**Unmanned camera aircraft: product brief**

**Who and why**
- Operators who watch borders, coasts, pipelines and fires need live day and night pictures for hours, far from any runway.
- They run the aircraft themselves and pay for every repair.

**Product**
- An unarmed, electric fixed-wing reconnaissance aircraft with a steerable camera.
- 300 a year. Middle-priced: cost matters, but a lost or grounded aircraft costs more.

**Targets**
- Five hours in the air at a patrol speed of 20 m/s.
- Ready to fly at 18 kg or less, so that two people can lift it onto the launcher.
- Span of 4 m or less; no packed piece longer than 1.7 m, to suit the crew's van.
- Camera sees all round, from the horizon to straight down.
- Touchdown on unprepared ground at no more than 5 m/s, with camera and airframe fit to fly again.
- If the main battery dies in the air, it must still land in the same way.
- Flies in rain and stands on wet grass.

**Must work with**
- The operator's pneumatic catapult: 20 m/s at the end of a 3 m stroke. Its carriage can be adapted to the aircraft.

**Handling and repair**
- Wings and tail go on by hand, without tools, electrical connections included.
- The parts most often damaged are exchanged in the field.
- Batteries, camera and electronics come out without cutting the body open.

**Maker**
- A light engineering shop that builds small machines.
- It lays up no composite cloth.
- The volume doesn't repay a mould for every small part.

## Design

**What five hours and a 3 m catapult ask for**

I aim at 14 kg, but solid skins may bring the aircraft to about 16 kg, an estimate until one is weighed. I therefore use 16 kg for the loads. The catapult reaches 20 m/s in 3 m, which is 20²/(2 × 3) = 67 m/s², or 1.07 kN on the hook. A wing of about 0.8 m² stalls near 16 m/s at a lift coefficient of 1.3, so the aircraft leaves the rail with a quarter in hand, or a fifth at 18 kg.

Endurance wants a long, narrow wing. At the full 4 m and the same area, the chord would shrink from 265 to about 225 mm. That leaves some 32 mm inside the skins for a 30 mm spar, so the ribs would have less than 1 mm of wood above and below it. I stop at 3.4 m.

At 4 g each half wing lifts 314 N, centred about 0.65 m outside the root: 200 N m. The 27.9 × 25 mm carbon joiner has a section modulus of 758 mm³, so it sees 264 MPa, or 297 MPa at 18 kg. The tube's strength isn't known yet, so a bending test has to prove it. The spars further out see less. Carbon tubes carry the bending; the skins give shape and torsional stiffness.

A half wing in one piece would fit the van, but a scraped tip would then cost the whole half. I split each side into an inner panel, an outer panel and a winglet. Each joint has a rod or tube, a dowel and one thumb screw, whose cone bears on a groove in the dowel and draws the panel home. Connectors in the wing and tail joints mate as the panels slide on. Eight thumb screws hold the wing and tail.

**Propeller behind, two tail panels**

A nose propeller would stand in the camera's forward view, so I put it at the tail. Two tail panels at 35 degrees need one surface and one servo fewer than a cross tail. The price is weak directional stability, and the autopilot has to damp the yaw. Whether it can is still to be worked out and flown; if not, the tail panels must grow.

The motor gives 0.043 N m per amp, or 1.5 N m at 35 A. The 360 mm propeller takes 1.3 N m at 8,700 rpm. That is above the motor's continuous 1.1 N m, so full power is only for launch and climb. Upright, its lower blade reaches 39 mm below the keel, so the controller brakes it and parks it level before landing.

At 25 m/s a flap 332 mm long and 60 mm deep needs about 383 Pa × 0.020 m² × 0.06 m × 0.5 = 0.23 N m. The aileron needs much the same. Their servos are rated at 0.5 N m, through arms and horns of equal length. A ruddervator needs about 0.15 N m of its servo's 0.3.

**Coming down without a strip**

A belly landing needs a clear strip and scrapes the skin every time. A parachute needs neither. With 6 m² and a drag coefficient of 2.2, 16 kg falls at √(2 × 157/(1.225 × 6 × 2.2)) = 4.4 m/s.

That leaves 155 J. Two airbags of 240 × 200 mm, vented at 22 kPa, push with 2.1 kN and stop the aircraft in 80 to 100 mm. I size the battery girders for 14 g: 5.4 kg × 14 × 9.81 = 740 N. The bridle's two legs go round carbon tubes ahead of and behind the wing joiner, so that the aircraft hangs level.

**Getting the camera out of the way**

Lowered, the ball hangs 94 mm below the keel, so it must be drawn in. A straight lift needs about 100 mm, and the unit's mounts would then run into the wing joiner. I swing it through 90 degrees on a cradle instead.

About 1 kg at 95 mm is 0.93 N m. The linkage multiplies the servo's torque by at least 1.3, so the servo supplies some 0.7 N m of its rated 1.5. Its crank passes dead centre by 7 degrees or more onto a dowel at each end, so the camera stays put without power. The crank has two bearings of its own, which keep landing loads off the servo.

Pan and tilt have direct-drive motors of 0.08 and 0.04 N m. A brass weight balances the ball, so they mainly overcome friction and inertia. Gel mounts tuned to 25 Hz pass 1/((145/25)² − 1) = 3% of the propeller's 145 Hz at full power. At patrol it may turn as slowly as 80 Hz, by its 254 mm pitch, and 11% passes, so the picture's steadiness needs a flight test. The belly door's pinion has a 9 mm pitch radius, so its motor's 0.12 N m peak pushes with 13 N.

**Skins without cloth, fittings without moulds**

The large outer surfaces repay moulds: two body shells, sixteen wing, winglet and tail skins, and four hatches. They are pressed bakelite, mostly 1.2 mm thick. The body parts down its middle and the wing skins along their chords. Stubs and openings have draft, and the trailing edges stay as thick as the press needs. Printing such large skins would take too many pieces and joints.

Frames, ribs and trays are laser-cut plywood; tabs locate the bonded decks and walls in the frames. Hatch rims, servo frames, ducts and other small shapes are printed in PA12, which needs no mould. The control surfaces are sawn from two hollow ASA profiles, one for flaps and ailerons and one for ruddervators. The gimbal's bearing seats and axles are turned aluminium; yoke and cradle are bent aluminium sheet. Motors, servos, tubes, cameras, parachute, airbags and all electronics but the power board are bought.

**Power that fails safely**

Two 21.6 V, 34 Ah packs in series hold 1.47 kWh. The motor's 1,400 W limit is 32 A at 43 V, below its 40 A fuse. The wing and tail servos have a supply rail each, with nothing else on them. A small backup battery feeds the autopilot, camera retraction, door, parachute latch and airbag blower.

The motor's battery leads follow the right wall; the wing and tail rails run to the autopilot along the left. The camera's leads run from cradle to body in a slack loop. A fan draws air from a belly inlet over the video processor, radio and motor controller.

**Building it and opening it again**

Frames and trays are built up first, with most of the electronics. The shells are bonded round them, and the joiner slides through from the side. The camera then goes in through the belly, and its pivot screw and link screw are driven through two plugged holes in the right flank. It comes out the same way.

Batteries, receiver shelf, video tray and autopilot deck lift out through the top hatches. The control surfaces' hinge pins are built in for good, so a broken surface means exchanging its panel.

**Check against the brief**

- **Five hours at 20 m/s: missed until the packs grow, then to be tested.** The packs allow 290 W. Less 40 W for electronics, and at 60% drive efficiency, 150 W reaches the air. That allows 7.5 N of drag, so 16 kg needs a lift-to-drag ratio of 21. The packs must grow, and their bay and girders with them: 2 kg more cells, all that 18 kg leaves, would hold 2.0 kWh and lower that ratio to 16, if the tougher skins save what the other changes add. Both sums empty the packs and leave out climb, servos, gimbal motors and converter losses, so the packs must be sized anew with these, and any further cells need weight saved elsewhere. Where the packs stand now, some 270 mm ahead of the balance point, those 2 kg would shift it 30 mm forward, so the aircraft must be balanced anew.
- **18 kg: doubtful, to be weighed.** The estimated 16 kg becomes 18 kg with the larger packs, which leaves nothing to spare. The larger bay and the supply for parking come on top, so the new skins must save their weight.
- **Span and packing: met,** at 3.4 m and a longest piece of 1.49 m, the body with its motor.
- **Catapult: to be tested.** 16 kg asks for 1.07 kN, but I lay the hook out for 18 kg, or 1.2 kN, with half as much again in reserve: 1.8 kN. That force acts 34.5 mm below the middle of the hook's plate and pulls the rear foot down with 0.65 kN, 10 mm beside the blade. Steel sheet of 2 mm would see 330 MPa there and yield; the hook's 3 mm see 145 MPa. The plate pushes on the nose frame some 13 mm above the frame's bond to the keel, which is 23 N m. A single 3 mm frame would see 200 MPa and break, so a second layer is bonded to the front of its foot, and the two together see 50 MPa. Thin birch plywood bears about 65 MPa, but only along its grain, which must stand upright in both. Each front screw of the plate holds 290 N, and the plate between them sees less than 150 MPa and yields at 275. The hook still needs a proof pull at 1.8 kN.
- **Camera view: missed in one direction.** With the body level, the thermal and wide cameras sit 18 mm above the propeller's lowest point and the zoom camera 23 mm below it. But at 20 m/s, 18 kg needs a lift coefficient of 0.9, for which the body flies about 4 degrees nose up, and the propeller, 0.85 m behind the ball, comes some 60 mm lower. Straight aft, all three then look through its disc, until the zoom camera points 2 to 3 degrees below the horizon and the others 5 to 6. A cure needs a higher motor and a new tail cone, so I ask the buyer: may the views start that far down there?
- **Touchdown speed: not shown.** The sink is 4.4 m/s, and 4.7 m/s at 18 kg, only 6% under the limit, with an assumed drag coefficient and sea-level air. Drop tests at 18 kg must show whether the canopy has to grow. Wind drift comes on top: does the buyer's limit include it?
- **Fit to fly again: missed.** Bakelite is too brittle for flight and repeated landings. The skins need a tougher material before I release the aircraft. It has to fill the moulds at 1.2 mm, take the glue and keep the wings stiff in torsion, and that takes trial pressings.
- **Landing with dead packs: missed,** and to be tested as a full sequence. Camera, parachute and airbags work from the backup battery; the control surfaces and the propeller's parking don't, so a blade may break. The backup battery must also feed the parking, stepped up from its 7.4 V to what the motor controller needs and by way of the arming plug, and its size has to be worked out.
- **Rain and wet grass: to be tested.** Hatches have gaskets, and the parachute bay drains through the keel. But the camera bay is open in flight, and the belly inlet leads to the electronics. The units there need sealing, and the bare plywood needs varnish.
- **Tool-free wings and tail: met.** Field exchange by panel: met. Access through hatches and belly: met for batteries, camera and main electronics. Beacons and end switches could only be cut out if they were bonded in, so rubber holds them: a beacon's stem pulls out of the keel from below, and a switch is pushed out of its grommet once the camera is out. Lamps are bonded in; a lamp goes with its panel.
- **Price: not costed.** Moulds and parts have to be priced for 300 a year before release.

Tougher skins, larger packs, the supply for parking and the sealing against water aren't in the model that follows yet. They hold up the aircraft's release, and so do the buyer's answers on the view aft and the drift.

design.py (build123d, millimetres) builds the pieces and their assembly, and ends with product, the parts list, where each made piece names the folder of its shop programs. Its other words: bodies: what moves as one, the first standing still; joins: how the copies of a body hold; joints: a tree, each at 0 in the pose drawn; stops: copies that meet at the end of a range; loops: pins that close a linkage; couples: gears, screws, belts and cables; followers: pushed along until they touch; springs: their two ends; cables: drawn only; order: each copy with the way it comes from, and how far; show: about six seconds of the product at work; bends: pressed aside as the other moves; yearly: how many are made in a year; spec: the ratings, loads, sizes and flows of such a product; drives: what moves each axis; tools: tool points with their payload; balances: it walks, flies, swims or balances. Part 1 of 6:

FILE: design.py
"""Electric fixed-wing camera aircraft, 3.4 m span: high wing with winglets, V-tail, pusher propeller, retracting camera ball.

x runs along the span (+x is the aircraft's left), the nose points to -y, and the main spar lies at y = WING_Y.
"""
import math
from collections import namedtuple
from functools import cache
from itertools import accumulate

from build123d import *


X, Y, Z = Vector(1, 0, 0), Vector(0, 1, 0), Vector(0, 0, 1)
LEFT, RIGHT = 1, -1
UPPER, LOWER = 1, -1
FORWARD, UNDER, ABOUT, ALONG_X = Rot(90, 0, 0), Rot(0, 180, 0), Rot(0, 0, 180), Rot(0, 90, 0)
Drilled = namedtuple("Drilled", "at along d depth tap thread sink ream", defaults=(0, 0, 0, False))
PITCH = {2: 0.4, 2.5: 0.45, 3: 0.5, 4: 0.7, 5: 0.8, 6: 1}
CLEAR = {2: 2.4, 2.5: 2.9, 3: 3.4, 4: 4.5}
PILOT = 1.7  # for the 2.2 thread-forming screws

# ---------------------------------------------------------------- laminates and plywood
SKIN = 1.2
BOND, SLIP = 0.1, 0.25  # glue line; play of a pin that slides in a laser-cut or sintered hole
PLY, JOINT_PLY = 3, 4
TAB, TAB_PLAY = 16, 0.15

# ---------------------------------------------------------------- body
THRUST_Z, NOSE_Y, TAIL_Y, TAIL_D = 235, -595, 817, 75
BODY_ROWS = [  # y, top, bottom, half width, height of the chine, how faceted, how much keel
    (NOSE_Y, 237, 233, 2, THRUST_Z, 0, 0), (-582, 249, 216, 17, 237, 0, 0), (-552, 266, 186, 41, 243, 0.15, 0),
    (-510, 283, 155, 65, 250, 0.45, 0), (-458, 298, 129, 85, 256, 0.75, 0.1), (-390, 309, 109, 98, 260, 0.95, 0.5),
    (-310, 316, 97, 106, 262, 1, 0.9), (-240, 318, 94, 108.5, 262, 1, 1), (160, 318, 94, 108.5, 262, 1, 1),
    (260, 317, 99, 104, 262, 1, 0.7), (360, 314, 114, 93, 262, 1, 0.2), (470, 308, 141, 77, 260, 0.95, 0),
    (590, 294, 172, 55, 253, 0.7, 0), (715, 283, 190, 44, 243, 0.3, 0),
    (TAIL_Y, THRUST_Z + TAIL_D / 2, THRUST_Z - TAIL_D / 2, TAIL_D / 2, THRUST_Z, 0, 0)]
BODY_STATIONS = [NOSE_Y, -589, -581, -569, -552, -531, -506, -476, *range(-440, 761, 40), 790, TAIL_Y]
# corners of the half section from crown to keel, as shares of the half width and of the height above or below the chine
KEELED = [(0, 1), (0.55, 0.96), (1, 0), (0.73, -0.875), (0.45, -0.895), (0.22, -0.993), (0, -1)]
PLAIN = [(0, 1), (0.55, 0.96), (1, 0), (0.75, -0.93), (0.45, -0.975), (0.22, -0.993), (0, -1)]
ROUND_ARCS = [2, 60, 106, 140, 162, 178]  # where the corners' arcs meet on a round section, degrees from the crown
CREASES = [(0.15, 0.13), (0.16, 0.09), (0.17, 0.6), (0.33, 0.35), (0.42, 0.5)]  # share of each flank that a crease's blend takes
NOSE_FRAME_Y, BAY_FRONT_Y, BAY_REAR_Y, CHUTE_FRAME_Y, RADIO_FRAME_Y, TAIL_FRAME_Y = -403, -66, 152, 360, 500, 595  # front faces
TRAY_Z, SHELF_Z, CHUTE_FLOOR_Z, RADIO_DECK_Z, PILOT_DECK_Z, TAIL_DECK_Z = 124, 250, 167, 186, 245, 212  # undersides
SIDE_X, CHUTE_X, GIRDER_X = 61, 43, 43.5  # inner faces of the camera, parachute and battery bays
GIRDER_TOP, GIRDER_TABS, GIRDER_FEET, PACK_STOP_Y = 212, (146, 196), (-378, -280, -120), -161
SIDE_TABS, CHUTE_TABS, DECK_TAB_X, PILOT_TAB_X = (160, 280), (200, 280), 22, 15
T_NUT_D, PILOT_DECK_SCREWS = {3: 4.2, 4: 5.5}, ((16, 491), (-16, 491))
SHELF_SCREWS, SHELF_LIFT, VIDEO_Y, VIDEO_TRAY, VIDEO_SCREW_X = ((33, -414), (-33, -414)), 9, 230, (85, 94), 37.5  # of the two trays that come out through the hatches
UPPER_WAY, LOOM_D, LOOM_WAYS = (82, 250), 18, {BAY_FRONT_Y: (78, 205), BAY_REAR_Y: (78, 205), CHUTE_FRAME_Y: (63, 222), RADIO_FRAME_Y: (44, 232)}
Hatch = namedtuple("Hatch", "front rear half_front half_rear corner rib_x rib")
RIM_LAP, RIM_T, RIM_LIP, RIM_GROOVE, GASKET = 6, 3.1, 1.2, 2, (5, 3)  # a rim under each opening seats the lid, and squeezes its gasket by a third
BATTERY_HATCH = Hatch(-436, BAY_FRONT_Y - RIM_LAP, 50, 51, 24, 30, 14)
CHUTE_HATCH = Hatch(BAY_REAR_Y + PLY + RIM_LAP, CHUTE_FRAME_Y - RIM_LAP, 50, 50, 10, 38, 9)
PILOT_HATCH = Hatch(CHUTE_FRAME_Y + PLY + RIM_LAP, RADIO_FRAME_Y - RIM_LAP, 31, 31, 10, 16, 6)
TAIL_HATCH = Hatch(RADIO_FRAME_Y + PLY + RIM_LAP, TAIL_FRAME_Y - RIM_LAP, 27, 22, 10, 11, 5)
HATCH_GAP, HATCH_PROUD, FASTENER_BACK, TONGUE_W = 0.6, 0.2, 13, 14
STRIP_HALF, STRIP_T, KEEL_STRIP_Y = 12, 1.2, (-312, -30)  # joining strips lap the seam of the shells
NOSE_SEAM, STRAKE_Y = ((1.5, -487), (14, -486.5), (28, -484), (42, -478), (53, -463), (62, -439)), (200, 490)
INLET_Y, INLET_HALF, INLET_DEPTH = (415, 630), (4, 19), 13
DUCT_HALF, DUCT_H, DUCT_WALL, DUCT_Z = 18, 13, 1, 135
OUTLET_Y, OUTLET_HALF, OUTLET_Z, OUTLET_RIDGE = (715, 790), 26, 283, 4
PROBE_Y, PROBE_Z, PROBE_OVAL, PROBE_HOLE_Y = -509, 291, (15, 11), -488
BEACONS_Y, BEACON_STEM = (340, 280), 8
WEEP_Y, WEEP_D, LIMBER_D = 243, 4, 12  # rain from the open parachute bay runs along the keel, and out behind the aft airbag and through the camera bay
AERIALS, AERIAL_THREAD, AERIAL_GRIP = ((-42, 425), (17, 610)), 6.35, 5  # SMA: 1/4-36 in a 6.5 hole
HOOK_T, HOOK_FEET, HOOK_FOOT_X = 3, ((-392, -362), (-312, -282)), 18
HOOK_BOLTS = [(10, y) for front, rear in HOOK_FEET for y in (front + 8, rear - 8)]
PLATE_T, PLATE_HALF, PLATE_REAR, PLATE_SCREWS = 3, 39.5, -272, [(x, y) for x in (33, -33) for y in (-389, -283)]  # of the hook; a 1.2 kN launch pulls 195 N on each front screw
HOOK_BLADE = [(-438, 121), (-438, 119), (-345, 85), (-322, 85), (-328, 94), (-318, 97), (-318, 100)]
BRIDLE_D, BRIDLE_SLOT_Y, BRIDLE_SLOT, BRIDLE_Z = 4, -52, 10, 314
BRIDLE_LEAD = [(26, 181, 294, 0.3), (20, 171, 303, 0.6), (12, 165, 308, 0.6), (4.5, 160.5, 311.3, 0.6), (0.8, 155.8, 313.5, 0.2)]  # from the bag to the slot, left of the keeper's way: x, y, z, and the stagger of the legs
LUG_Y, LUG_LEAN, LUG_D, LUG_OUT, LUG_IN = 346, 42, 12, 4, 7
WELL_AT, WELL_SIZE, WELL_WALL = (-135, 230), (48, 26, 39), 1.2  # in both flanks, for the power plug and the arming plug

# ---------------------------------------------------------------- wing and tail
Foil = namedtuple("Foil", "rows trail thickness camber skin")  # rows: x, chord, share of the underside's depth
WING_FOIL = Foil(((105, 265, 0.87), (250, 265, 1), (800, 265, 1), (960, 262, 1), (1170, 247, 1), (1370, 225, 1), (1550, 190, 1)), 176, 0.148, 0.015, SKIN)
TAIL_FOIL = Foil(((55, 200, 1), (398, 160, 1)), 810, 0.085, 0, 1.4)
TRAIL_HALF, NOSE_RIM, TRAIL_LAND = 1.25, 3, 14  # the trailing edge is as thin as the press fills
WING_Y, WING_Z, INCIDENCE, DIHEDRAL, TAIL_ANGLE = 12, 284, 4, 0.2, 35
STUB_X, STUB_WALL, ROOT_X, BREAK_X, TIP_X, PANEL_GAP = 103.5, 2, 105.5, 478, 1549, 0.2
SEAL_SQUEEZE = 1.5  # free thickness of the root seals over their gap
SPAN_STEPS = 8  # a panel is lofted through so many bays
TAIL_STUB_X, TAIL_ROOT_X, TAIL_END_X, TAIL_TIP_X = 55, 56, 396, 416
WING = Pos(0, WING_Y, WING_Z) * Rot(-INCIDENCE, 0, 0)
OUTER = WING * Pos(BREAK_X, 0, 0) * Rot(0, -DIHEDRAL, 0) * Pos(-BREAK_X, 0, 0)
TAIL = Pos(0, 0, THRUST_Z) * Rot(0, -TAIL_ANGLE, 0)
WINGLET_ROOT_X, WINGLET_RIB_X, WINGLET_TIP, WINGLET_PULL = TIP_X + PANEL_GAP, 1583, (1697, 118), 45
WINGLET_ROWS = [  # x, rise, cant, chord, trailing edge, share of the wing's thickness; the first and last rows run out past the trimmed ends
    (1504, 0, 0, 208, 176, 1), (WINGLET_ROOT_X, 0, 0, 190, 176, 1), (1586, 0, 0, 175, 176, 1), (1627, 3.6, 8, 150, 176, 0.94), (1648, 9, 24, 131, 178, 0.9),
    (1665, 22, 52, 112, 181, 0.85), (1677, 47, 71, 93, 188, 0.82), (1688, 85, 74, 69, 198, 0.82), (1700, 128, 74, 41, 208, 0.76)]
WINGLET_FOIL = WING_FOIL._replace(rows=tuple((x, c, 1) for x, _, _, c, _, _ in WINGLET_ROWS[:4]), skin=1.3)
WINGLET_EDGE_DRAFT = 0.7  # the edges come to a blunt wedge, so that the swept skins leave their moulds
IN_PRESS = Rot(0, WINGLET_PULL, 0) * Pos(-WINGLET_ROWS[4][0], 0, 0)  # the winglet's skins lie in the press halfway between its flat and its blade
WINGLET = OUTER * IN_PRESS.inverse()
Tube = namedtuple("Tube", "d bore start end")  # roll-wrapped carbon; a tube that slides in another is 0.1 under size
SPAR_Z = 4.8
CENTRE_JOINER, INNER_SPAR = Tube(27.9, 25, -280, 280), Tube(30, 28, ROOT_X, BREAK_X - PANEL_GAP)
OUTER_JOINER, OUTER_SPAR, TIP_SPAR = Tube(27.9, 25, 320, 630), Tube(24.9, 23, 500, 1190), Tube(22.9, 21, 1110, 1426)
WINGLET_ROD, WINGLET_ROD_AT = Tube(10, 8, 1417, 1590), (62, 2.4)
TAIL_ROD, TAIL_ROD_Y, TAIL_SOCKET_D, SHELL_PLAY = Tube(9.9, 8, 10, 134), 672, 10.03, 1  # the tail block alone locates rod and dowel; the shell's holes clear them
BRIDLE_TUBE, BRIDLE_TUBES_AT = Tube(16, 14, -SIDE_X - PLY, SIDE_X + PLY), ((-44, 278), (100, 278))  # one for each leg of the bridle; 290 MPa if one takes all of a 10 g opening
WING_DOWEL_AT, DOWEL_D, DOWEL_L = (128, 2), 6, 20
LEAD_WAY_AT, LEAD_WAY_D, TAIL_PLUG_AT, PLUG_D, PLUG_FLAT = (88, 3), 9, (652, 0), 8, 3.3  # the flat keys each half of a tail connector in its seat
# The wing's joints have D-subminiature connectors of shell size A, layout 11W1 (IEC 60807-3)
SUB_FLANGE, SUB_FLANGE_T, SUB_PITCH, SUB_HOLE, SUB_BODY, SUB_BODY_L, SUB_SHELL, SUB_NOSE, SUB_DEPTH = (12.55, 39.1), 0.8, 33.32, 3.1, (10.7, 27.5), 9, (8.36, 25.25), (7.9, 24.66), 6
WING_PLUG_AT, SUB_WINDOW, SUB_SEAT = (72, 3.5), (40, 13.4), PANEL_GAP + JOINT_PLY  # each flange's back lies so far from the middle of the pair, which leaves 6.8 between them
CARRIER, CARRIER_T, CARRIER_BOSS = (17, 46), 2, 3.6
Lock = namedtuple("Lock", "frame x y top length face sleeve")  # a post through the panel, whose screw draws on the groove of a dowel
SLEEVE_D, SLEEVE_BORE, SHORT_SLEEVE, LONG_SLEEVE = 8, 6.2, 8, 12  # from the panel's face into the post, which it sets in height and in turn
ROOT_LOCK, MID_LOCK = Lock(WING, 117, -36, 24, 39, ROOT_X, SHORT_SLEEVE), Lock(OUTER, 493.3, -36, 24, 42, BREAK_X + PANEL_GAP, LONG_SLEEVE)
TIP_LOCK, TAIL_LOCK = Lock(OUTER, 1564.5, 26, 17, 29, WINGLET_ROOT_X, LONG_SLEEVE), Lock(TAIL, 67, 696, 10, 24, TAIL_ROOT_X, SHORT_SLEEVE)
POST_D, HEAD_LIFT, LOCK_DROP, LOCK_GROOVE, LOCK_REACH, LOCK_NOSE, TAIL_LOCK_REACH = 12, 0.6, 10, (3, 1.1), 19.5, 5, 38  # the groove is a 90 degree V with this root
LAMPS, COLLAR_WALL, COLLAR_ENDS = ((915, 15), (1457, 18)), 2.5, (-8, 4)  # x, diameter; the collar round each, from the leading edge
WHIP_X, WHIP_Y, WHIP_H = 1497, 23, 167
Servo = namedtuple("Servo", "thick front back deep arm")  # flat wing servo; its output axis is x, its arm hangs down
WING_SERVO, SMALL_SERVO = Servo(10, -22, 8, 35, 22), Servo(8, -17, 7, 27, 16)
SERVO_FACE, LUG_T, LUG_OFF, ARM_T, EYE_R, LINK_PIN, COVER_SEAT = 4, 2, 4, 2, 3, 2, 1.5
Surface = namedtuple("Surface", "frame foil start end horn hinge nose shroud servo servo_at travel")
FLAP = Surface(OUTER, WING_FOIL, 621, 953, 787, (116, 2.4), 9.3, 5, WING_SERVO, (56, -2), (-30, 15))
AILERON = FLAP._replace(start=1180, end=TIP_X - JOINT_PLY - 1, horn=1350, travel=(-20, 20))
RUDDERVATOR = Surface(TAIL, TAIL_FOIL, 81, TAIL_END_X - 1, 152, (760, 0), 4.8, 3.5, SMALL_SERVO, (700, -1), (-25, 25))
END_GAP, HINGE_PIN, HINGE_PIN_L, HINGE_BORE, PROFILE_WALL = 1, 3, 20, 3.3, 0.9
RUDDERVATOR_TUBE = Tube(6, HINGE_PIN + 0.05, RUDDERVATOR.start, RUDDERVATOR.end)  # bonded in the nose and turning on the hinge pins: 18 N bows the surface 0.7
HORN_PEGS, HORN_HOLE, EYE_D, FORK_L, FORK_W, PUSHROD_L = (9, 19), 3.3, LINK_PIN + 0.05, 16, 6, 40
HORN_FLARE = [(7, 0), (7, 1.2), (3.2, 1.8), (ARM_T / 2, 5)]  # half width and height, from the foot into the blade
INNER_RIB_X, FLAP_RIB_X, AILERON_RIB_X, TIP_RIB_X, TAIL_RIB_X, TAIL_OUTER_RIB_X = 290, 768, 1331, 1420, 128, 270

# ---------------------------------------------------------------- propeller drive
FIREWALL_T, MOUNT_T, MOUNT_PCD, MOTOR_PCD, MOTOR_D, PROP_ANGLE = 3, 3, 52, 30, 46, 45
MOTOR_BASE, MOTOR_L, PROP_SEAT, PROP_HUB, PROP_SHAFT = 12, 46, 50, 12, 6
BLADE_ROWS = [(8, -6, 6, 9), (26, -5, 5, 7), (48, -12, 2, 4.4), (80, -15, 7, 3.4), (118, -12, 6, 2.6), (148, -7, 3, 1.8), (170, -2.6, 0.8, 1.1), (180, -0.9, 0.1, 0.5)]  # radius, edges, thickness
PROP_PITCH = 254
FIREWALL_OUT = [(71.4, -9), (72.4, -8.5), (72.4, 0), (TAIL_D, 0), (TAIL_D, FIREWALL_T - 0.5), (TAIL_D - 1, FIREWALL_T)]
FIREWALL_IN = [(69, -9), (69, -1.5), (14, -1.5), (14, FIREWALL_T)]
MOTOR_LEADS, MOTOR_LEAD_HOLE, MOTOR_LEAD_SLOT = (0, 17), 11, 12  # under the shaft, where the motor's base is notched for its leads
FIREWALL_GROMMET = ([(14, -3), (14, -1.5), (MOTOR_LEAD_HOLE + 0.4, -1.5), (MOTOR_LEAD_HOLE + 0.4, FIREWALL_T + MOUNT_T)], 8.5)
AFT = Location(Plane((0, TAIL_Y, THRUST_Z), x_dir=X, z_dir=Y))
MOTOR = AFT * Pos(0, 0, FIREWALL_T + MOUNT_T)
TAIL_BLOCK_Y = (662, 706)

# ---------------------------------------------------------------- camera; heights are from the ball's centre
BALL_R, BALL_HALF, BALL_WALL, BALL_SPLIT, BALL_Y = 55, 36, 1.6, -22, 32
BALL = Pos(0, BALL_Y, BALL_R)
Window = namedtuple("Window", "x z recess glass seat refraction")
ZOOM_EYE, THERMAL_EYE, WIDE_EYE = Window(0, -23.5, 45, 38, -29, 1.52), Window(13, 18.5, 26, 20, -39, 4), Window(-13.5, 18.5, 17, 11, -42, 1.52)
GLASS_T, GLASS_CROWN = 2, 2.4  # at the rim and in the middle
MODULE_Y, GYRO_Z, CONVERTER_Z, MODULE_SCREWS = 40, -4, 14, ((10, 0), (-10, 0))
TRIM_D, TRIM_L, TRIM_SEAT, TRIM_LEAN = 22, 14, 49.5, 22  # this brass brings the ball's centre of mass onto the tilt axis
TILT, TILT_STOP_R, TILT_PIN, TILT_PIN_L, TILT_PIN_SEAT, TILT_SLOT = (-20, 160), 16.5, 3, 10, 32, 3.8
ZOOM_EARS, THERMAL_EARS, WIDE_EARS = ((-26, -23.5), (26, -23.5)), ((13, 35), (29, 25)), ((-13.5, 31), (-26, 22))
EAR_Y = -24.5
FACE_SCREWS = [(sx * 29, sz * 34) for sx in (1, -1) for sz in (1, -1)]
EAR_D, EAR_X, SEAM_LAND, SEAM_LIP, SEAM_GROOVE, SEAM_TAPE = 58, 28.5, 3.4, 1, 1, (2, 1.5)  # the tape lies in a rebate of the face, and is squeezed by a third
DRYER_D, DRYER_L, DRYER_SEAT, DRYER_LEAN = 10, 12, 51.5, 122
VENT_OUT = [(5.3, 39), (5.3, 45), (9, 45), (9, 47)]  # its soft stem is drawn at its free size
YOKE_T, YOKE_X, YOKE_Z, YOKE_SLOPE, YOKE_HALF, CHEEK_R, CHEEK_X, CHEEK_FLAT, BEND_R = 3, 39.5, 57, 17.5, 20, 37, 54, 14, 4
CHEEK_SCREWS, AXLE_PCD, HUB_PCD, PAN_PCD, HOUSING_PCD, SLIP_PCD = ((-28, 0), (28, 0)), 20, 48, 31, 52.5, 19
# turned outlines as (diameter, place along the axis); each bearing is tight on its turning ring and slides into its other seat
HUB_OUT = [(40, 24), (41, 24.5), (41, 34.5), (54, 34.5), (54, BALL_HALF)]
HUB_IN = [(38.6, 24), (38, 24.3), (38, 30), (17, 30), (17, 31), (18.99, 31), (18.99, BALL_HALF - 0.3), (19.6, BALL_HALF)]
AXLE_OUT = [(7.4, 24.5), (8, 24.8), (8, 29.6), (9.4, 29.6), (9.98, 29.9), (9.98, BALL_HALF), (11.4, BALL_HALF), (11.97, 36.3), (11.97, 42.5), (26, 42.5), (26, 45)]
AXLE_BORE = 5
SHAFT_OUT = [(38, 60), (38, 63), (23, 63), (23, 68), (20.005, 68), (20.005, 93.5), (18.4, 93.5), (18.4, 95.5), (20, 95.5), (20, 101.7), (18.6, 102.4), (17, 102.4), (17, 103.6), (16.4, 103.9)]
SHAFT_RELIEF, SHAFT_THREAD = (18.4, 2), (20, 1)
SHAFT_IN = [(5.1, 60), (5.1, 89), (14, 89), (14, 103.9)]
PAN_SPRING, PAN_SPRING_Z = (31.5, 27.5), (75, 76)  # a wave spring preloads the pan bearings, and the lower outer ring is bonded under its load
HOUSING_OUT = [(37, 68), (38, 68.5), (38, 82), (56, 82), (57, 82.5), (57, 106)]
HOUSING_IN = [(32.6, 68), (32.02, 68.3), (32.02, PAN_SPRING_Z[1]), (29, PAN_SPRING_Z[1]), (29, 78), (32.02, 78), (32.02, 84.7), (32.6, 85), (44, 85), (44, 87), (48, 87), (48, 105.5), (49, 106)]
SPACER_OUT, SPACER_BORE = [(23, 75), (23, 78)], 20.1
PAN_BEARING_Z = (68, 78)
PAN_STATOR, PAN_ROTOR = ([(47.95, 87), (47.95, 95)], 29.6), ([(23, 85), (23, 86), (29, 86), (29, 96)], 20.05)
PAN_NUT, SLIP_ROTOR = ([(26, 96), (32, 97.5), (32, 102)], 20), [(5, 80), (5, 97.9)]
PAN_MAGNET, PAN_READER, READER_SCREWS = ([(30, 102.4), (30, 103.9)], 17.05), ([(47.9, 104.4), (47.9, 106)], 13.5), ((19, 0), (-19, 0))
TILT_STATOR, TILT_ROTOR = ([(31.4, 24.8), (31.4, 29.6)], 8.05), ([(37.95, 24.5), (37.95, 30)], 32)
TILT_READER, TILT_MAGNET = ([(31, 27), (31, 28.6), (12, 28.6), (12, 29.6)], 8.05), ([(37.95, 26), (37.95, 30)], 32)
LEAD_HOLE_Z, PHASE_HOLE_Z, LEAD_HOLE_D, GROMMET_Y = 65.5, 99.5, 4.2, -20
GROMMET_OUT = [(6.4, 0), (6.4, 3), (8, 3), (8, 4)]
BUSH_OUT = [(8.05, 40), (8.05, 43), (12, 43), (12, 44)]
# The gimbal's plate hangs from the cradle on four pairs of gel bushes, tuned to 25 Hz: 3% of the propeller's 145 Hz gets through.
PAN_TOP, GEL_PITCH, GEL_D, GEL_H, GEL_NECK, GEL_SLEEVE, GEL_WASHER_T = HOUSING_OUT[-1][1], (56, 48), 12, 5, 8, 5, 1
CRADLE_T, CRADLE_X, CRADLE_Y = 3, 40, (-40, 33)
PLATE_TOP, CRADLE_Z, GEL_L = PAN_TOP + CRADLE_T, PAN_TOP + CRADLE_T + GEL_H, 2 * GEL_H + CRADLE_T
GEL_OUT = [(GEL_D, 0), (GEL_D, GEL_H), (GEL_NECK, GEL_H), (GEL_NECK, GEL_L / 2)]
PIVOT, CRANK_R, LINK_L, STOW = (-40, 85), 28, 105, 90
CRANK = (CRANK_R * math.cos(math.radians(STOW / 2)), -CRANK_R * math.sin(math.radians(STOW / 2)))
# The servo's arm is hardly longer than half the stroke. It runs 7 degrees past dead centre onto a dowel at both ends, so the camera stays out or in without power.
ARM_R, ARM_W, ARM_STOP_D, ARM_STOP_L = 20, 12, 5, 12
ARM_PIN = (-math.sqrt(ARM_R ** 2 - CRANK[1] ** 2), CRANK[1])
ARM_SWING = round(2 * math.degrees(math.acos(ARM_PIN[0] / ARM_R)), 2)
STOP_PIN, STOP_D, STOP_L, BUFFER_D, BUFFER_SQUEEZE = (34, 8), 7, 10, 10, 1  # from the pivot; the squeezed buffer takes the play out of the linkage
SWITCH_GROMMET = [(7.05, -PLY), (7.05, 0), (8.4, 0), (8.4, 1.5)]  # for a hole of 7; an end switch is pushed out of it
PIVOT_Y, PIVOT_Z = BALL_Y + PIVOT[0], BALL_R + PIVOT[1]
LINK_X, LINK_T, WASHER_T, SHOULDER_L, POST_PCD, POST_X = 43.7, 3, 0.5, 3.5, 25, 44.05
PIVOT_D, PIVOT_L, ACCESS_D = 6, 111, 12  # one shoulder screw is the whole axle
WAVE_T = 0.4  # fitted height of the wave spring that holds the cradle against the post
PIVOT_OUT, PIVOT_SLEEVE_OUT = ([(11.2, face), (12, face + 0.4), (12, SIDE_X + PLY), (31, SIDE_X + PLY), (31, SIDE_X + PLY + 2.5)] for face in (POST_X, BUSH_OUT[-1][1] + WAVE_T))
# The crank runs in two bearings of its own, which take the link's 270 N at a landing
CRANK_X, CRANK_T, CRANK_BEARING_X, CRANK_SEAT_D, CRANK_BORE = LINK_X + LINK_T + 0.7, 3.5, (51.4, 64), 19.02, 6.5
JOURNAL_OUT = [(11.4, CRANK_X + CRANK_T), (11.4, CRANK_BEARING_X[0]), (9.98, CRANK_BEARING_X[0]), (9.98, 68.7), (9.4, 69)]
SPLINE_X, SPLINE_D, SPLINE_ROOT, SPLINE_TEETH = 64, 6, 5.4, 25  # the standard 25T servo spline
SERVO_FACE_X, SERVO_LUG_X, SERVO_LUG_T, SERVO_DEEP = 70, 78, 2.5, 28
SEAT_Y, SEAT_HALF, SEAT_SCREWS = (-37.5, 17.5), 12.5, [(y, z) for y in (-30, 14) for z in (-20, 20)]
STOW_SERVO_HOLES = [(y, z) for y in (-34, 14) for z in (-5, 5)]  # standard servo: 48 x 10
BAY_R, BAY_L = 59, 54
DOOR_Y, DOOR_L, DOOR_TRAVEL, DOOR_T, DOOR_Z, DOOR_HALF = -209, 180, 178, 1.6, 118, 63
MODULE, PINION_TEETH, BACKLASH, RACK_X, RACK_W, RACK_Z, PINION_Y = 1, 18, 0.15, -53, 5, 121, -48
PINION_BORE, PINION_Z = 3, RACK_Z + MODULE * PINION_TEETH / 2
PINION_OUT = [(10, 0), (11, 0.5), (11, 6), (MODULE * (PINION_TEETH + 2), 6), (MODULE * (PINION_TEETH + 2), 10)]
DOOR_DRIVE = Location(Plane((RACK_X + 8, PINION_Y, PINION_Z), x_dir=-Z, z_dir=-X))

# ---------------------------------------------------------------- parachute, battery and electronics
CHUTE_PIVOT, CHUTE_OPEN, CHUTE_THROWN, KNUCKLE_R, KNUCKLE_HALF = (CHUTE_HATCH.rear - HATCH_GAP, 314.4), 90, 120, 7.5, 7
CHUTE_PACK_Y, CHUTE_PACK_H, RAMP_Y, RAMP_ANGLE, RAMP_L, RAMP_TABS = 190, 128, 279, 65, 149, (70, 122)
RAMP = Pos(0, RAMP_Y, CHUTE_FLOOR_Z + PLY) * Rot(RAMP_ANGLE, 0, 0)
LATCH_Z, KEEPER_Z, KEEPER_TOE = 300, 314, 12  # the toe lies so far behind the latch's axis, and rises clear of the bridle
KEEPER_HALF, KEEPER_T = 35, 3.5  # half the width of the keeper's pad; the thickness of its foot
KEEPER_SOLE = LATCH_Z - ARM_T / 2 - KEEPER_T
SPRING_D, SPRING_WIRE, SPRING_COILS, SPRING_FREE, SPRING_FITTED = 6.5, 0.7, 17, 42, 18  # 15 N under the shut lid, 2.5 N at the end of the stroke
EJECTOR_AT, EJECTOR_D, EJECTOR_STROKE, GUIDE_L = (0, 173), 4, 20, 12  # under the keeper's foot, in line with the latch, so that the spring doesn't twist the shut lid
GUIDE_DROP, GUIDE_TAB_L = 18, 2.5  # the guide's arm slants down to a tab below the latch servo, which ends short of the gimbal driver
EJECTOR_L = EJECTOR_STROKE + GUIDE_L + SPRING_FITTED
EJECTOR = Pos(*EJECTOR_AT, KEEPER_SOLE - EJECTOR_L - 0.7 * EJECTOR_D)
LATCH = Location(Plane((0, BAY_REAR_Y + PLY + LUG_T / 2, LATCH_Z), x_dir=-Z, z_dir=-Y))
PACK, PACK_Y = (80, 116, 139), (-338, -221)  # so far forward that the aircraft balances at 25% of the mean chord, 6 to 13% ahead of the neutral point
# The canopy (6 m2, drag coefficient 2.2) lands it level at 4.4 m/s, 150 J, on two airbags of 240 x 200, 190 deep. A blower fills them on the way down;
# their vents open at 22 kPa, so that they push with 2.1 kN, 14 g, and stop it in 100 mm, with the hook 80 off the ground.
Stowage = namedtuple("Stowage", "front rear strip hose")  # an airbag's opening in the belly; where the well's lap of the seam begins; where its hose enters, and along what
HOSE_D, HOSE_WAY, BAG_HALF, BAG_CORNER, BAG_LIP, BAG_ROOF = 10, (74, 148), 43, 10, 3, TRAY_Z - BOND
FORE_BAG, AFT_BAG = Stowage(-278, -210, KEEL_STRIP_Y[0], ((0, -210, 115), -Y)), Stowage(163, 231, BAY_REAR_Y + PLY + 1, ((28, 200, TRAY_Z), -Z))
COVER_GAP, CATCH_W, CATCH_T, CATCH_L, CATCH_BARB = 0.4, 8, 1.2, 12, 0.8  # both catches let go at 9 N, and the blower pushes with 14
PAD_T, PAD_Z, STOP_PAD_T, STRAP_Z = 3, TRAY_Z + PLY + PLATE_T, 4, GIRDER_TOP - 10
PACK_TOP, STRAP_W, STRAP_T = PAD_Z + PAD_T + PACK[2], 25, 1.2
PACK_SOCKET_AT, PACK_SOCKET = (-24, 35), (12, 22, 8)
Unit = namedtuple("Unit", "place size holes foot", defaults=(0,))  # a boxed unit on z = 0 of its place, screwed from below or, through a foot so thick, from above
RECEIVER = Unit(Pos(0, -436, SHELF_Z + PLY), (54, 54, 18), (42, 42))
VIDEO = Unit(Pos(0, VIDEO_Y, CHUTE_FLOOR_Z + PLY) * UNDER, (60, 85, 24), (48, 72))
RADIO = Unit(Pos(0, 425, RADIO_DECK_Z + PLY), (62, 90, 24), (50, 78), 3)
DAMPER_H = 8
AUTOPILOT = Unit(Pos(0, 416, PILOT_DECK_Z + PLY + DAMPER_H), (46, 80, 18), (34, 68))
CONTROLLER = Unit(Pos(0, 548, TAIL_DECK_Z + PLY), (40, 70, 20), (30, 58), 3)
GIMBAL_DRIVER = Unit(Pos(0, BAY_REAR_Y, 235) * FORWARD, (56, 40, 12), (46, 30))
FUSE = Unit(Pos(-29, BAY_FRONT_Y, 290) * FORWARD, (44, 22, 18), (34, 0))
FAN = Unit(Pos(0, CHUTE_FRAME_Y + PLY, 213) * Rot(-90, 0, 0), (40, 40, 10), (32, 32), 10)
MODEM = Unit(Pos(0, 472, PILOT_DECK_Z + PLY), (46, 26, 10), (36, 0))
AIRSPEED = Unit(Pos(0, -475, SHELF_Z + PLY), (32, 18, 12), (24, 0))
BLOWER, BLOWER_PORT = Unit(Pos(0, -106, TRAY_Z + PLY), (48, 44, 28), (38, 0), 3), (-118, 142)
BOARD_SIZE, BOARD_CORNER, BOARD_HOLES, BOARD_HOLE, BOARD_T, BOARD_LIFT = (128, 118), 3, (110, 108), 3.2, 1.6, 5
BOARD = Pos(0, BAY_FRONT_Y - BOARD_LIFT, 218) * FORWARD
PACK_VOLTS, CHARGED_VOLTS, RAIL_PITCH, RAIL_PLUG_X = 43.2, 50.4, 18, 33
RAILS = {"wing": (8, 4.4), "tail": (8, 1.4), "payload": (12, 2.2), "service": (8.3, 0), "avionics": (5, 1.8)}  # volts, and peak amps at the rail's own plug
BRANCHES = {"gimbal": (12, 2.7, 4), "lamps": (8, 0.25, 1), "latch": (8, 0.7, 2), "stow": (8, 2.5, 4), "blower": (8, 1.5, 3)}  # fused plugs: volts, peak amps, fuse
BOARD_PLUGS = {rail: (RAIL_PLUG_X, 46 - k * RAIL_PITCH) for k, rail in enumerate(RAILS)}
BOARD_PLUGS |= {"pack": (-53, 30), "sense": (-53, -24), "backup": (-53, -41), "gimbal": (45, 28), "lamps": (37.5, -14), "latch": (-8, -54), "stow": (10, -54), "blower": (30, -54)}
BACKUP = Pos(0, -143.5, TRAY_Z + PLY)


# ================================================================ modelling helpers
def mix(a, b, t):
    return a + (b - a) * t


def smooth(rows, at):
    """The row at a place, on curves that pass through the given rows and never overshoot them."""
    def rate(i):
        return [(v - u) / (rows[i + 1][0] - rows[i][0]) for u, v in zip(rows[i], rows[i + 1])]

    def slope(i):
        return [2 * p * q / (p + q) if p * q > 0 else 0 for p, q in zip(rate(max(i - 1, 0)), rate(min(i, len(rows) - 2)))]

    k = max(0, min(len(rows) - 2, sum(r[0] <= at for r in rows) - 1))
    h = rows[k + 1][0] - rows[k][0]
    t = (at - rows[k][0]) / h
    return [(1 + 2 * t) * (1 - t) ** 2 * a + t * (1 - t) ** 2 * h * p + t * t * (3 - 2 * t) * b + t * t * (t - 1) * h * q
            for a, b, p, q in zip(rows[k], rows[k + 1], slope(k), slope(k + 1))][1:]


def turn(point, degrees):
    c, s = math.cos(math.radians(degrees)), math.sin(math.radians(degrees))
    return point[0] * c - point[1] * s, point[0] * s + point[1] * c


def ring(pcd, count, start=0):
    return [turn((pcd / 2, 0), start + 360 * k / count) for k in range(count)]


def corners(pitch):
    return sorted({(sx * pitch[0] / 2, sy * pitch[1] / 2) for sx in (1, -1) for sy in (1, -1)})


def spot(place, *point):
    return (place * Pos(*point)).position


def way(place, direction):
    return spot(place, *direction) - place.position


def facing(at, direction):
    return Location(Plane(at, z_dir=direction))


def across(place):
    """The place on the right side for what stands at this place on the left."""
    def flip(v):
        return Vector(-v.X, v.Y, v.Z)

    return Location(Plane(flip(place.position), x_dir=-flip(way(place, X)), z_dir=flip(way(place, Z))))


def both(place, turned_over=Location()):
    return [place, across(place) * turned_over]


def on_both(places):
    """All the places on the left, then all those on the right."""
    return [*places, *map(across, places)]


def handed(part, side):
    return part if side == LEFT else mirror(part, Plane.YZ)


def block(x0, x1, y0, y1, z0, z1, mode=Mode.ADD):
    with Locations(((x0 + x1) / 2, (y0 + y1) / 2, (z0 + z1) / 2)):
        Box(abs(x1 - x0), abs(y1 - y0), abs(z1 - z0), mode=mode)


def peg(at, along, d, length, mode=Mode.ADD):
    with Locations(facing(at, along)):
        Cylinder(d / 2, length, align=(Align.CENTER, Align.CENTER, Align.MIN), mode=mode)


def bore(at, along, d, length):
    peg(at, along, d, length, Mode.SUBTRACT)


def spin(outside, inside=None, mode=Mode.ADD):
    """Revolves outlines of (diameter, z) about z; inside is a second outline, a plain bore or nothing."""
    if not isinstance(inside, list):
        inside = [(inside or 0, outside[0][1]), (inside or 0, outside[-1][1])]
    with BuildSketch(Plane.XZ) as half:
        Polygon(*[(d / 2, z) for d, z in dict.fromkeys(outside + inside[::-1])], align=None)
    revolve(half.sketch, Axis.Z, mode=mode)


def drill(holes):
    """Drilled holes; a thread is drawn at its major diameter."""
    for h in holes:
        bore(h.at, h.along, h.d, h.depth)
        if h.tap:
            bore(h.at, h.along, h.tap, h.thread or h.depth)
        if h.sink:
            with Locations(facing(h.at, h.along)):
                Cone(h.sink / 2, h.d / 2, (h.sink - h.d) / 2, align=(Align.CENTER, Align.CENTER, Align.MIN), mode=Mode.SUBTRACT)


def tapped(at, along, size, depth, thread=0):
    return Drilled(at, along, round(size - PITCH[size], 2), depth, size, thread)


def holes(points, d):
    with Locations(*points):
        Circle(d / 2, mode=Mode.SUBTRACT)


def window(u0, u1, v0, v1, radius=0, mode=Mode.SUBTRACT):
    with Locations(((u0 + u1) / 2, (v0 + v1) / 2)):
        if radius:
            RectangleRounded(abs(u1 - u0), abs(v1 - v0), radius, mode=mode)
        else:
            Rectangle(abs(u1 - u0), abs(v1 - v0), mode=mode)


def closed(edges, *points):
    """A wire of these edges, shut by straight lines through the points."""
    stops = [edges[-1] @ 1, *points, edges[0] @ 0]
    return Wire(edges + [Edge.make_line(a, b) for a, b in zip(stops, stops[1:])])


def plate(sketch, thickness, plane=Plane.XY):
    with BuildPart() as part:
        extrude(plane * sketch, thickness, dir=plane.z_dir)
    return part.part


def upright(sketch, thickness):
    """A plate across x, centred on x = 0, from a sketch in (y, z)."""
    return plate(sketch, thickness, Plane.YZ.offset(-thickness / 2))


def round_piece(outside, inside=None, drilled=()):
    with BuildPart() as part:
        spin(outside, inside)
        drill(drilled)
    return part.part


def sleeve(d, inside, z0, z1):
    return round_piece([(d, z0), (d, z1)], inside)


# ================================================================ aerofoils
def chord(foil, x):
    return smooth(foil.rows, x)[0]


def depth(foil, c, back, side, under=1):
    """Height of the skin above or below the chord, so far back from the leading edge (NACA four-digit)."""
    u = min(max(back / c, 0), 1)
    half = 5 * foil.thickness * (0.2969 * u ** 0.5 - 0.126 * u - 0.3516 * u ** 2 + 0.2843 * u ** 3 - 0.1036 * u ** 4)
    camber = foil.camber * (u * (0.8 - u) / 0.16 if u < 0.4 else (0.2 + 0.8 * u - u * u) / 0.36)
    return c * (half + side * camber) * (under if side == LOWER else 1) + u * TRAIL_HALF


def inner_depth(foil, c, back, side, under, wall):
    """The same for the room inside, which starts behind a thick nose rim."""
    past = max(back - NOSE_RIM, 0)
    return depth(foil, c, back - NOSE_RIM * math.exp(-past / 12), side, under) - wall * (1 - math.exp(-past / 2.5))


def outside_z(foil, x, y, side):
    c, under = smooth(foil.rows, x)
    return side * depth(foil, c, y - foil.trail + c, side, under)


def inside_z(foil, xs, y, side):
    """Where a rib or web that spans the places xs ends, a glue line short of the skin."""
    return side * (min(inner_depth(foil, c, y - foil.trail + c, side, under, foil.skin) for c, under in (smooth(foil.rows, x) for x in xs)) - BOND)


def spaced(a, b, count=14, even=0):
    """Stations that crowd toward the leading edge."""
    return [mix(a, b, mix((k / count) ** 2, k / count, even)) for k in range(count + 1)]


def curve(points):
    return Edge.make_spline([Vector(p) for p in points], parameters=list(range(len(points))))


def half_foil(foil, x, side, wall=0):
    """One side of the section at x; with a wall, the room inside it, which reaches past the chord."""
    c, under = smooth(foil.rows, x)
    lead = foil.trail - c
    if not wall:
        return closed([curve([(x, lead + b, side * depth(foil, c, b, side, under)) for b in spaced(0, c)])], (x, foil.trail, 0))
    line = curve([(x, lead + b, side * inner_depth(foil, c, b, side, under, wall)) for b in spaced(NOSE_RIM, c - TRAIL_LAND)])
    return closed([line], (x, foil.trail - TRAIL_LAND, -side), (x, lead + NOSE_RIM, -side))


def whole_foil(foil, c, trail, under=1, share=1, wall=0, land=TRAIL_LAND, swell=0):
    """A closed section on x = 0; with a wall, the room inside it; with a swell, so much larger all round."""
    c, trail = c + 2 * swell, trail + swell
    backs = spaced(NOSE_RIM, c - land) if wall else spaced(0, c)
    thinned = foil._replace(thickness=foil.thickness * share)

    def point(b, side):
        high = inner_depth(thinned, c, b, side, under, wall) if wall else depth(thinned, c, b, side, under)
        return 0, trail - c + b, side * (high + swell * math.tanh(2 * math.sqrt((b - backs[0]) / 20)))

    return closed([curve([point(b, UPPER) for b in backs[::-1]]), curve([point(b, LOWER) for b in backs])])


@cache
def dome(foil, x0, x1, side, wall=0):
    steps = SPAN_STEPS if x1 - x0 > 100 else 2
    return Solid.make_loft([half_foil(foil, mix(x0, x1, k / steps), side, wall) for k in range(steps + 1)])


# ================================================================ wing and tail skins
INNER_SPAN, OUTER_SPAN, TAIL_SPAN = (WING_FOIL, ROOT_X, BREAK_X - PANEL_GAP), (WING_FOIL, BREAK_X + PANEL_GAP, TIP_X), (TAIL_FOIL, TAIL_ROOT_X, TAIL_END_X)
WHIP_FOOT = Pos(WHIP_X, WHIP_Y, outside_z(WING_FOIL, WHIP_X, WHIP_Y, UPPER) + 0.15) * Rot(INCIDENCE, 0, 0)
WHIP_HOLE = Drilled(spot(across(WHIP_FOOT), 0, 0, 0), way(across(WHIP_FOOT), -Z), 6.5, 5)


def servo_window(surface):
    """x0, x1, y0, y1 of the servo's opening in the lower skin."""
    s, (y, _) = surface.servo, surface.servo_at
    return surface.horn - 14, surface.horn + SERVO_FACE + s.deep + 3, y + s.front - 10, y + s.back + 10


def lamp_place(x):
    return Pos(x, WING_FOIL.trail - chord(WING_FOIL, x), 0) * FORWARD


@cache
def skin_openings(span, side):
    """All that is left open in one skin: lock posts, control surfaces, lamps and servo hatches."""
    lock = {INNER_SPAN: ROOT_LOCK, OUTER_SPAN: MID_LOCK, TAIL_SPAN: TAIL_LOCK}[span]
    with BuildPart() as openings:
        peg((lock.x, lock.y, -40), Z, POST_D + BOND, 80)
        for s in {INNER_SPAN: (), OUTER_SPAN: (FLAP, AILERON), TAIL_SPAN: (RUDDERVATOR,)}[span]:
            block(s.start - END_GAP, s.end + END_GAP + (s == RUDDERVATOR), s.hinge[0] - s.shroud, s.foil.trail + 5, -40, 40)
            if side == LOWER:
                with BuildSketch(Plane.XY.offset(-40)):
                    window(*servo_window(s), 5, Mode.ADD)
                extrude(amount=80)
        for x, d in LAMPS if span == OUTER_SPAN else ():
            peg(spot(lamp_place(x), 0, 0, 5), Y, d + BOND, 27)
    return openings.part


@cache
def skin(span, side):
    with BuildPart() as part:
        add(dome(*span, side))
        add(dome(*span, side, span[0].skin), mode=Mode.SUBTRACT)
        add(skin_openings(span, side), mode=Mode.SUBTRACT)
    return part.part


def make_inner_skin(side, face):
    return handed(skin(INNER_SPAN, face), side)


def make_outer_skin(side, face):
    moulding = handed(skin(OUTER_SPAN, face), side)
    with BuildPart() as part:
        add(moulding)
        if (side, face) == (RIGHT, UPPER):
            drill([WHIP_HOLE])
    return part.part


def make_tail_skin(side, face):
    return handed(skin(TAIL_SPAN, face), side)


def make_lamp_collar(lamp, side):
    """Fairs a lamp into the leading edge, on a glue line."""
    (x, d), (rear, front) = lamp, COLLAR_ENDS
    outer = d + 2 * COLLAR_WALL
    bezel = lamp_place(x) * round_piece([(outer, rear), (outer, front - 1), (outer - 2, front)], d + 2 * BOND)
    wing = Solid.make_loft([Pos(s, 0, 0) * whole_foil(WING_FOIL, chord(WING_FOIL, s), WING_FOIL.trail, swell=BOND / 2) for s in (mix(*OUTER_SPAN[1:], k / SPAN_STEPS) for k in range(SPAN_STEPS + 1))])
    with BuildPart() as part:
        add(bezel)
        add(wing, mode=Mode.SUBTRACT)
    return handed(part.part, side)


# ================================================================ ribs and webs
def spar_hole(tube, x):
    """The spar runs straight on under the outer panel's slight dihedral."""
    return (0, SPAR_Z - max(x - BREAK_X, 0) * math.tan(math.radians(DIHEDRAL))), tube.d + BOND


def lock_hole(lock):
    return (lock.y, lock.top - LOCK_DROP), DOWEL_D + BOND


def sleeve_hole(lock):
    return lock_hole(lock)[0], SLEEVE_D + BOND


def sliding(seat):
    return seat[0], seat[1] - BOND + SLIP


def web_y(surface):
    return surface.hinge[0] - surface.nose - 1 - PLY

def rib_sketch(foil, x, t, seats, light=(), end=None, inset=0):
    """A rib from x to x + t. light: lightening holes as (front, rear)."""
    xs, lead = (x, x + t), foil.trail - chord(foil, x + t)
    ys = spaced(lead + NOSE_RIM + 3 + 2 * inset, end or foil.trail - 30 - 6 * inset, even=0.25)
    with BuildSketch() as outline:
        top, bottom = ([(y, inside_z(foil, xs, y, side) - side * inset) for y in ys] for side in (UPPER, LOWER))
        add(Face(closed([curve(bottom), Edge.make_line(bottom[-1], top[-1]), curve(top[::-1])])))
        for at, d in seats:
            with Locations(at):
                RectangleRounded(*d, 1, mode=Mode.SUBTRACT) if d == SUB_WINDOW else Circle(d / 2, mode=Mode.SUBTRACT)
            if (at, d) == TAIL_PLUG_SEAT:
                window(at[0] + PLUG_FLAT + BOND / 2, at[0] + d / 2 + 0.2, at[1] - 2.5, at[1] + 2.5, mode=Mode.ADD)
        for front, rear in light:
            z1, z0 = min(inside_z(foil, xs, y, UPPER) for y in (front + 5, rear - 5)), max(inside_z(foil, xs, y, LOWER) for y in (front + 5, rear - 5))
            with Locations(((front + rear) / 2, (z0 + z1) / 2)):
                SlotOverall(rear - front, z1 - z0 - 8, mode=Mode.SUBTRACT)
    return outline.sketch


LEAD_WAY, PLUG_SEAT, DOWEL_SEAT, LIGHT_HOLE = (LEAD_WAY_AT, LEAD_WAY_D), (WING_PLUG_AT, SUB_WINDOW), (WING_DOWEL_AT, DOWEL_D + BOND), ((33, 4), 20)
WING_HINGE_SEAT, TAIL_HINGE_SEAT = (FLAP.hinge, HINGE_PIN + BOND), (RUDDERVATOR.hinge, HINGE_PIN + BOND)
WINGLET_ROD_SEAT, TAIL_ROD_SEAT = (WINGLET_ROD_AT, WINGLET_ROD.d + BOND), ((TAIL_ROD_Y, 0), TAIL_ROD.d + BOND)
TAIL_LEAD_WAY, TAIL_PLUG_SEAT = (TAIL_PLUG_AT, 5), (TAIL_PLUG_AT, PLUG_D + BOND)
Rib = namedtuple("Rib", "frame foil x t tube seats light end", defaults=((), None))
FORE, AFT_BAY = (-68, -22), (22, 76)
RIBS = {
    "Root rib": Rib(WING, WING_FOIL, ROOT_X, JOINT_PLY, INNER_SPAR, [sleeve_hole(ROOT_LOCK), PLUG_SEAT, sliding(DOWEL_SEAT), LIGHT_HOLE]),
    "Inner rib": Rib(WING, WING_FOIL, INNER_RIB_X, PLY, INNER_SPAR, [LEAD_WAY], [FORE, AFT_BAY]),
    "Inner end rib": Rib(WING, WING_FOIL, BREAK_X - PANEL_GAP - JOINT_PLY, JOINT_PLY, INNER_SPAR, [lock_hole(MID_LOCK), PLUG_SEAT, DOWEL_SEAT, LIGHT_HOLE]),
    "Outer root rib": Rib(OUTER, WING_FOIL, BREAK_X + PANEL_GAP, JOINT_PLY, OUTER_JOINER, [sleeve_hole(MID_LOCK), PLUG_SEAT, sliding(DOWEL_SEAT), LIGHT_HOLE]),
    "Flap inner rib": Rib(OUTER, WING_FOIL, FLAP.start - END_GAP - PLY, PLY, OUTER_JOINER, [LEAD_WAY, WING_HINGE_SEAT], [FORE, AFT_BAY]),
    "Flap servo rib": Rib(OUTER, WING_FOIL, FLAP_RIB_X, PLY, OUTER_SPAR, [LEAD_WAY], [FORE, AFT_BAY], web_y(FLAP)),
    "Flap outer rib": Rib(OUTER, WING_FOIL, FLAP.end + END_GAP, PLY, OUTER_SPAR, [LEAD_WAY, WING_HINGE_SEAT], [FORE, AFT_BAY]),
    "Aileron inner rib": Rib(OUTER, WING_FOIL, AILERON.start - END_GAP - PLY, PLY, OUTER_SPAR, [LEAD_WAY, WING_HINGE_SEAT], [(-52, -20), AFT_BAY]),
    "Aileron servo rib": Rib(OUTER, WING_FOIL, AILERON_RIB_X, PLY, TIP_SPAR, [LEAD_WAY], [AFT_BAY], web_y(AILERON)),
    "Spar end rib": Rib(OUTER, WING_FOIL, TIP_RIB_X, PLY, TIP_SPAR, [LEAD_WAY, WINGLET_ROD_SEAT], [(18, 50)], web_y(AILERON)),
    "Tip rib": Rib(OUTER, WING_FOIL, TIP_X - JOINT_PLY, JOINT_PLY, None, [lock_hole(TIP_LOCK), WINGLET_ROD_SEAT, WING_HINGE_SEAT]),
    "Winglet root rib": Rib(OUTER, WINGLET_FOIL, WINGLET_ROOT_X, JOINT_PLY, None, [sleeve_hole(TIP_LOCK), sliding(WINGLET_ROD_SEAT)], [(78, 118)]),
    "Winglet rib": Rib(OUTER, WINGLET_FOIL, WINGLET_RIB_X, PLY, None, [sliding(WINGLET_ROD_SEAT)], [(20, 50), (76, 112)]),
    "Tail root rib": Rib(TAIL, TAIL_FOIL, TAIL_ROOT_X, PLY, None, [sleeve_hole(TAIL_LOCK), TAIL_ROD_SEAT, TAIL_PLUG_SEAT]),
    "Tail hinge rib": Rib(TAIL, TAIL_FOIL, RUDDERVATOR.start - END_GAP - PLY, PLY, None, [TAIL_ROD_SEAT, TAIL_LEAD_WAY, TAIL_HINGE_SEAT]),
    "Tail servo rib": Rib(TAIL, TAIL_FOIL, TAIL_RIB_X, PLY, None, [TAIL_ROD_SEAT, TAIL_LEAD_WAY], (), web_y(RUDDERVATOR)),
    "Tail outer rib": Rib(TAIL, TAIL_FOIL, TAIL_OUTER_RIB_X, PLY, None, [], (), web_y(RUDDERVATOR))}


def make_rib(name):
    r = RIBS[name]
    return upright(rib_sketch(r.foil, r.x, r.t, r.seats + ([spar_hole(r.tube, r.x)] if r.tube else []), r.light, r.end), r.t)


def ribs(name):
    r, rib = RIBS[name], make_rib(name)
    return [place * rib for place in both(r.frame * Pos(r.x + r.t / 2, 0, 0))]


STUB_SEATS = [spar_hole(CENTRE_JOINER, 0), lock_hole(ROOT_LOCK), DOWEL_SEAT]
TAIL_SEATS = [TAIL_ROD_SEAT, lock_hole(TAIL_LOCK), TAIL_PLUG_SEAT]
TAIL_WAYS = [*((at, round(d) + SHELL_PLAY) for at, d in TAIL_SEATS[:2]), TAIL_PLUG_SEAT]
STUB_RIB_X = STUB_X - STUB_WALL - JOINT_PLY


def make_stub_rib():
    return upright(rib_sketch(WING_FOIL, ROOT_X, 0, [*STUB_SEATS, PLUG_SEAT, LIGHT_HOLE], end=BAY_REAR_Y - WING_Y - 1, inset=0.1), JOINT_PLY)


def make_rear_web(surface):
    """Closes the panel ahead of a control surface."""
    ys = (web_y(surface), web_y(surface) + PLY)
    xs = [mix(surface.start - END_GAP, surface.end + END_GAP, k / 4) for k in range(5)]
    with BuildSketch() as outline:
        Polygon(*[(x, side * min(side * inside_z(surface.foil, [x], y, side) for y in ys)) for side in (LOWER, UPPER) for x in xs[::-side]], align=None)
    return plate(outline.sketch, PLY, Plane.XZ.offset(-PLY / 2))


def root_seal(foil, x, t, seats=()):
    """Closed-cell gasket between a stub and its panel; without seats, only a rim."""
    c, under = smooth(foil.rows, x)
    with BuildSketch() as outline:
        add(Plane.YZ.to_local_coords(Face(whole_foil(foil, c, foil.trail, under))))
        window(foil.trail - 6, foil.trail + 1, -5, 5)
        for at, d in seats:
            holes([at], d + 0.4)
        if not seats:
            add(rib_sketch(foil, x, 0, [], inset=2.1), mode=Mode.SUBTRACT)
    return upright(outline.sketch, t)


def make_wing_seal():
    return root_seal(WING_FOIL, ROOT_X, SEAL_SQUEEZE * (ROOT_X - STUB_X))


def make_tail_seal():
    return root_seal(TAIL_FOIL, TAIL_ROOT_X, SEAL_SQUEEZE * (TAIL_ROOT_X - TAIL_STUB_X), TAIL_SEATS)


def make_tube(tube):
    with BuildPart() as part:
        peg((tube.start, 0, 0), X, tube.d, tube.end - tube.start)
        bore((tube.start, 0, 0), X, tube.bore, tube.end - tube.start)
    return part.part


def make_plug_carrier():
    """Bonded behind a joint's rib, and takes a connector's screws. At the stub it is turned over, and its bosses reach through the rib."""
    across_body, along_body = (size + 0.6 for size in SUB_BODY)
    with BuildPart() as part:
        with BuildSketch():
            RectangleRounded(*CARRIER, 3)
        extrude(amount=-CARRIER_T)
        with BuildSketch(Plane.XY.offset(-CARRIER_T)):
            RectangleRounded(across_body, SUB_FLANGE[1], 1)
        extrude(amount=-CARRIER_BOSS)
        Box(across_body, along_body, 20, mode=Mode.SUBTRACT)
        for p in corners((0, SUB_PITCH)):
            bore((*p, 0), -Z, PILOT, CARRIER_T + CARRIER_BOSS)
    return part.part


# ================================================================ winglets and tail tips
def winglet_rows(count=18):
    """At even steps along the winglet's own line."""
    runs = [0, *accumulate(math.dist(a[:2], b[:2]) for a, b in zip(WINGLET_ROWS, WINGLET_ROWS[1:]))]
    return [smooth([(run, *row) for run, row in zip(runs, WINGLET_ROWS)], runs[-1] * k / count) for k in range(count + 1)]
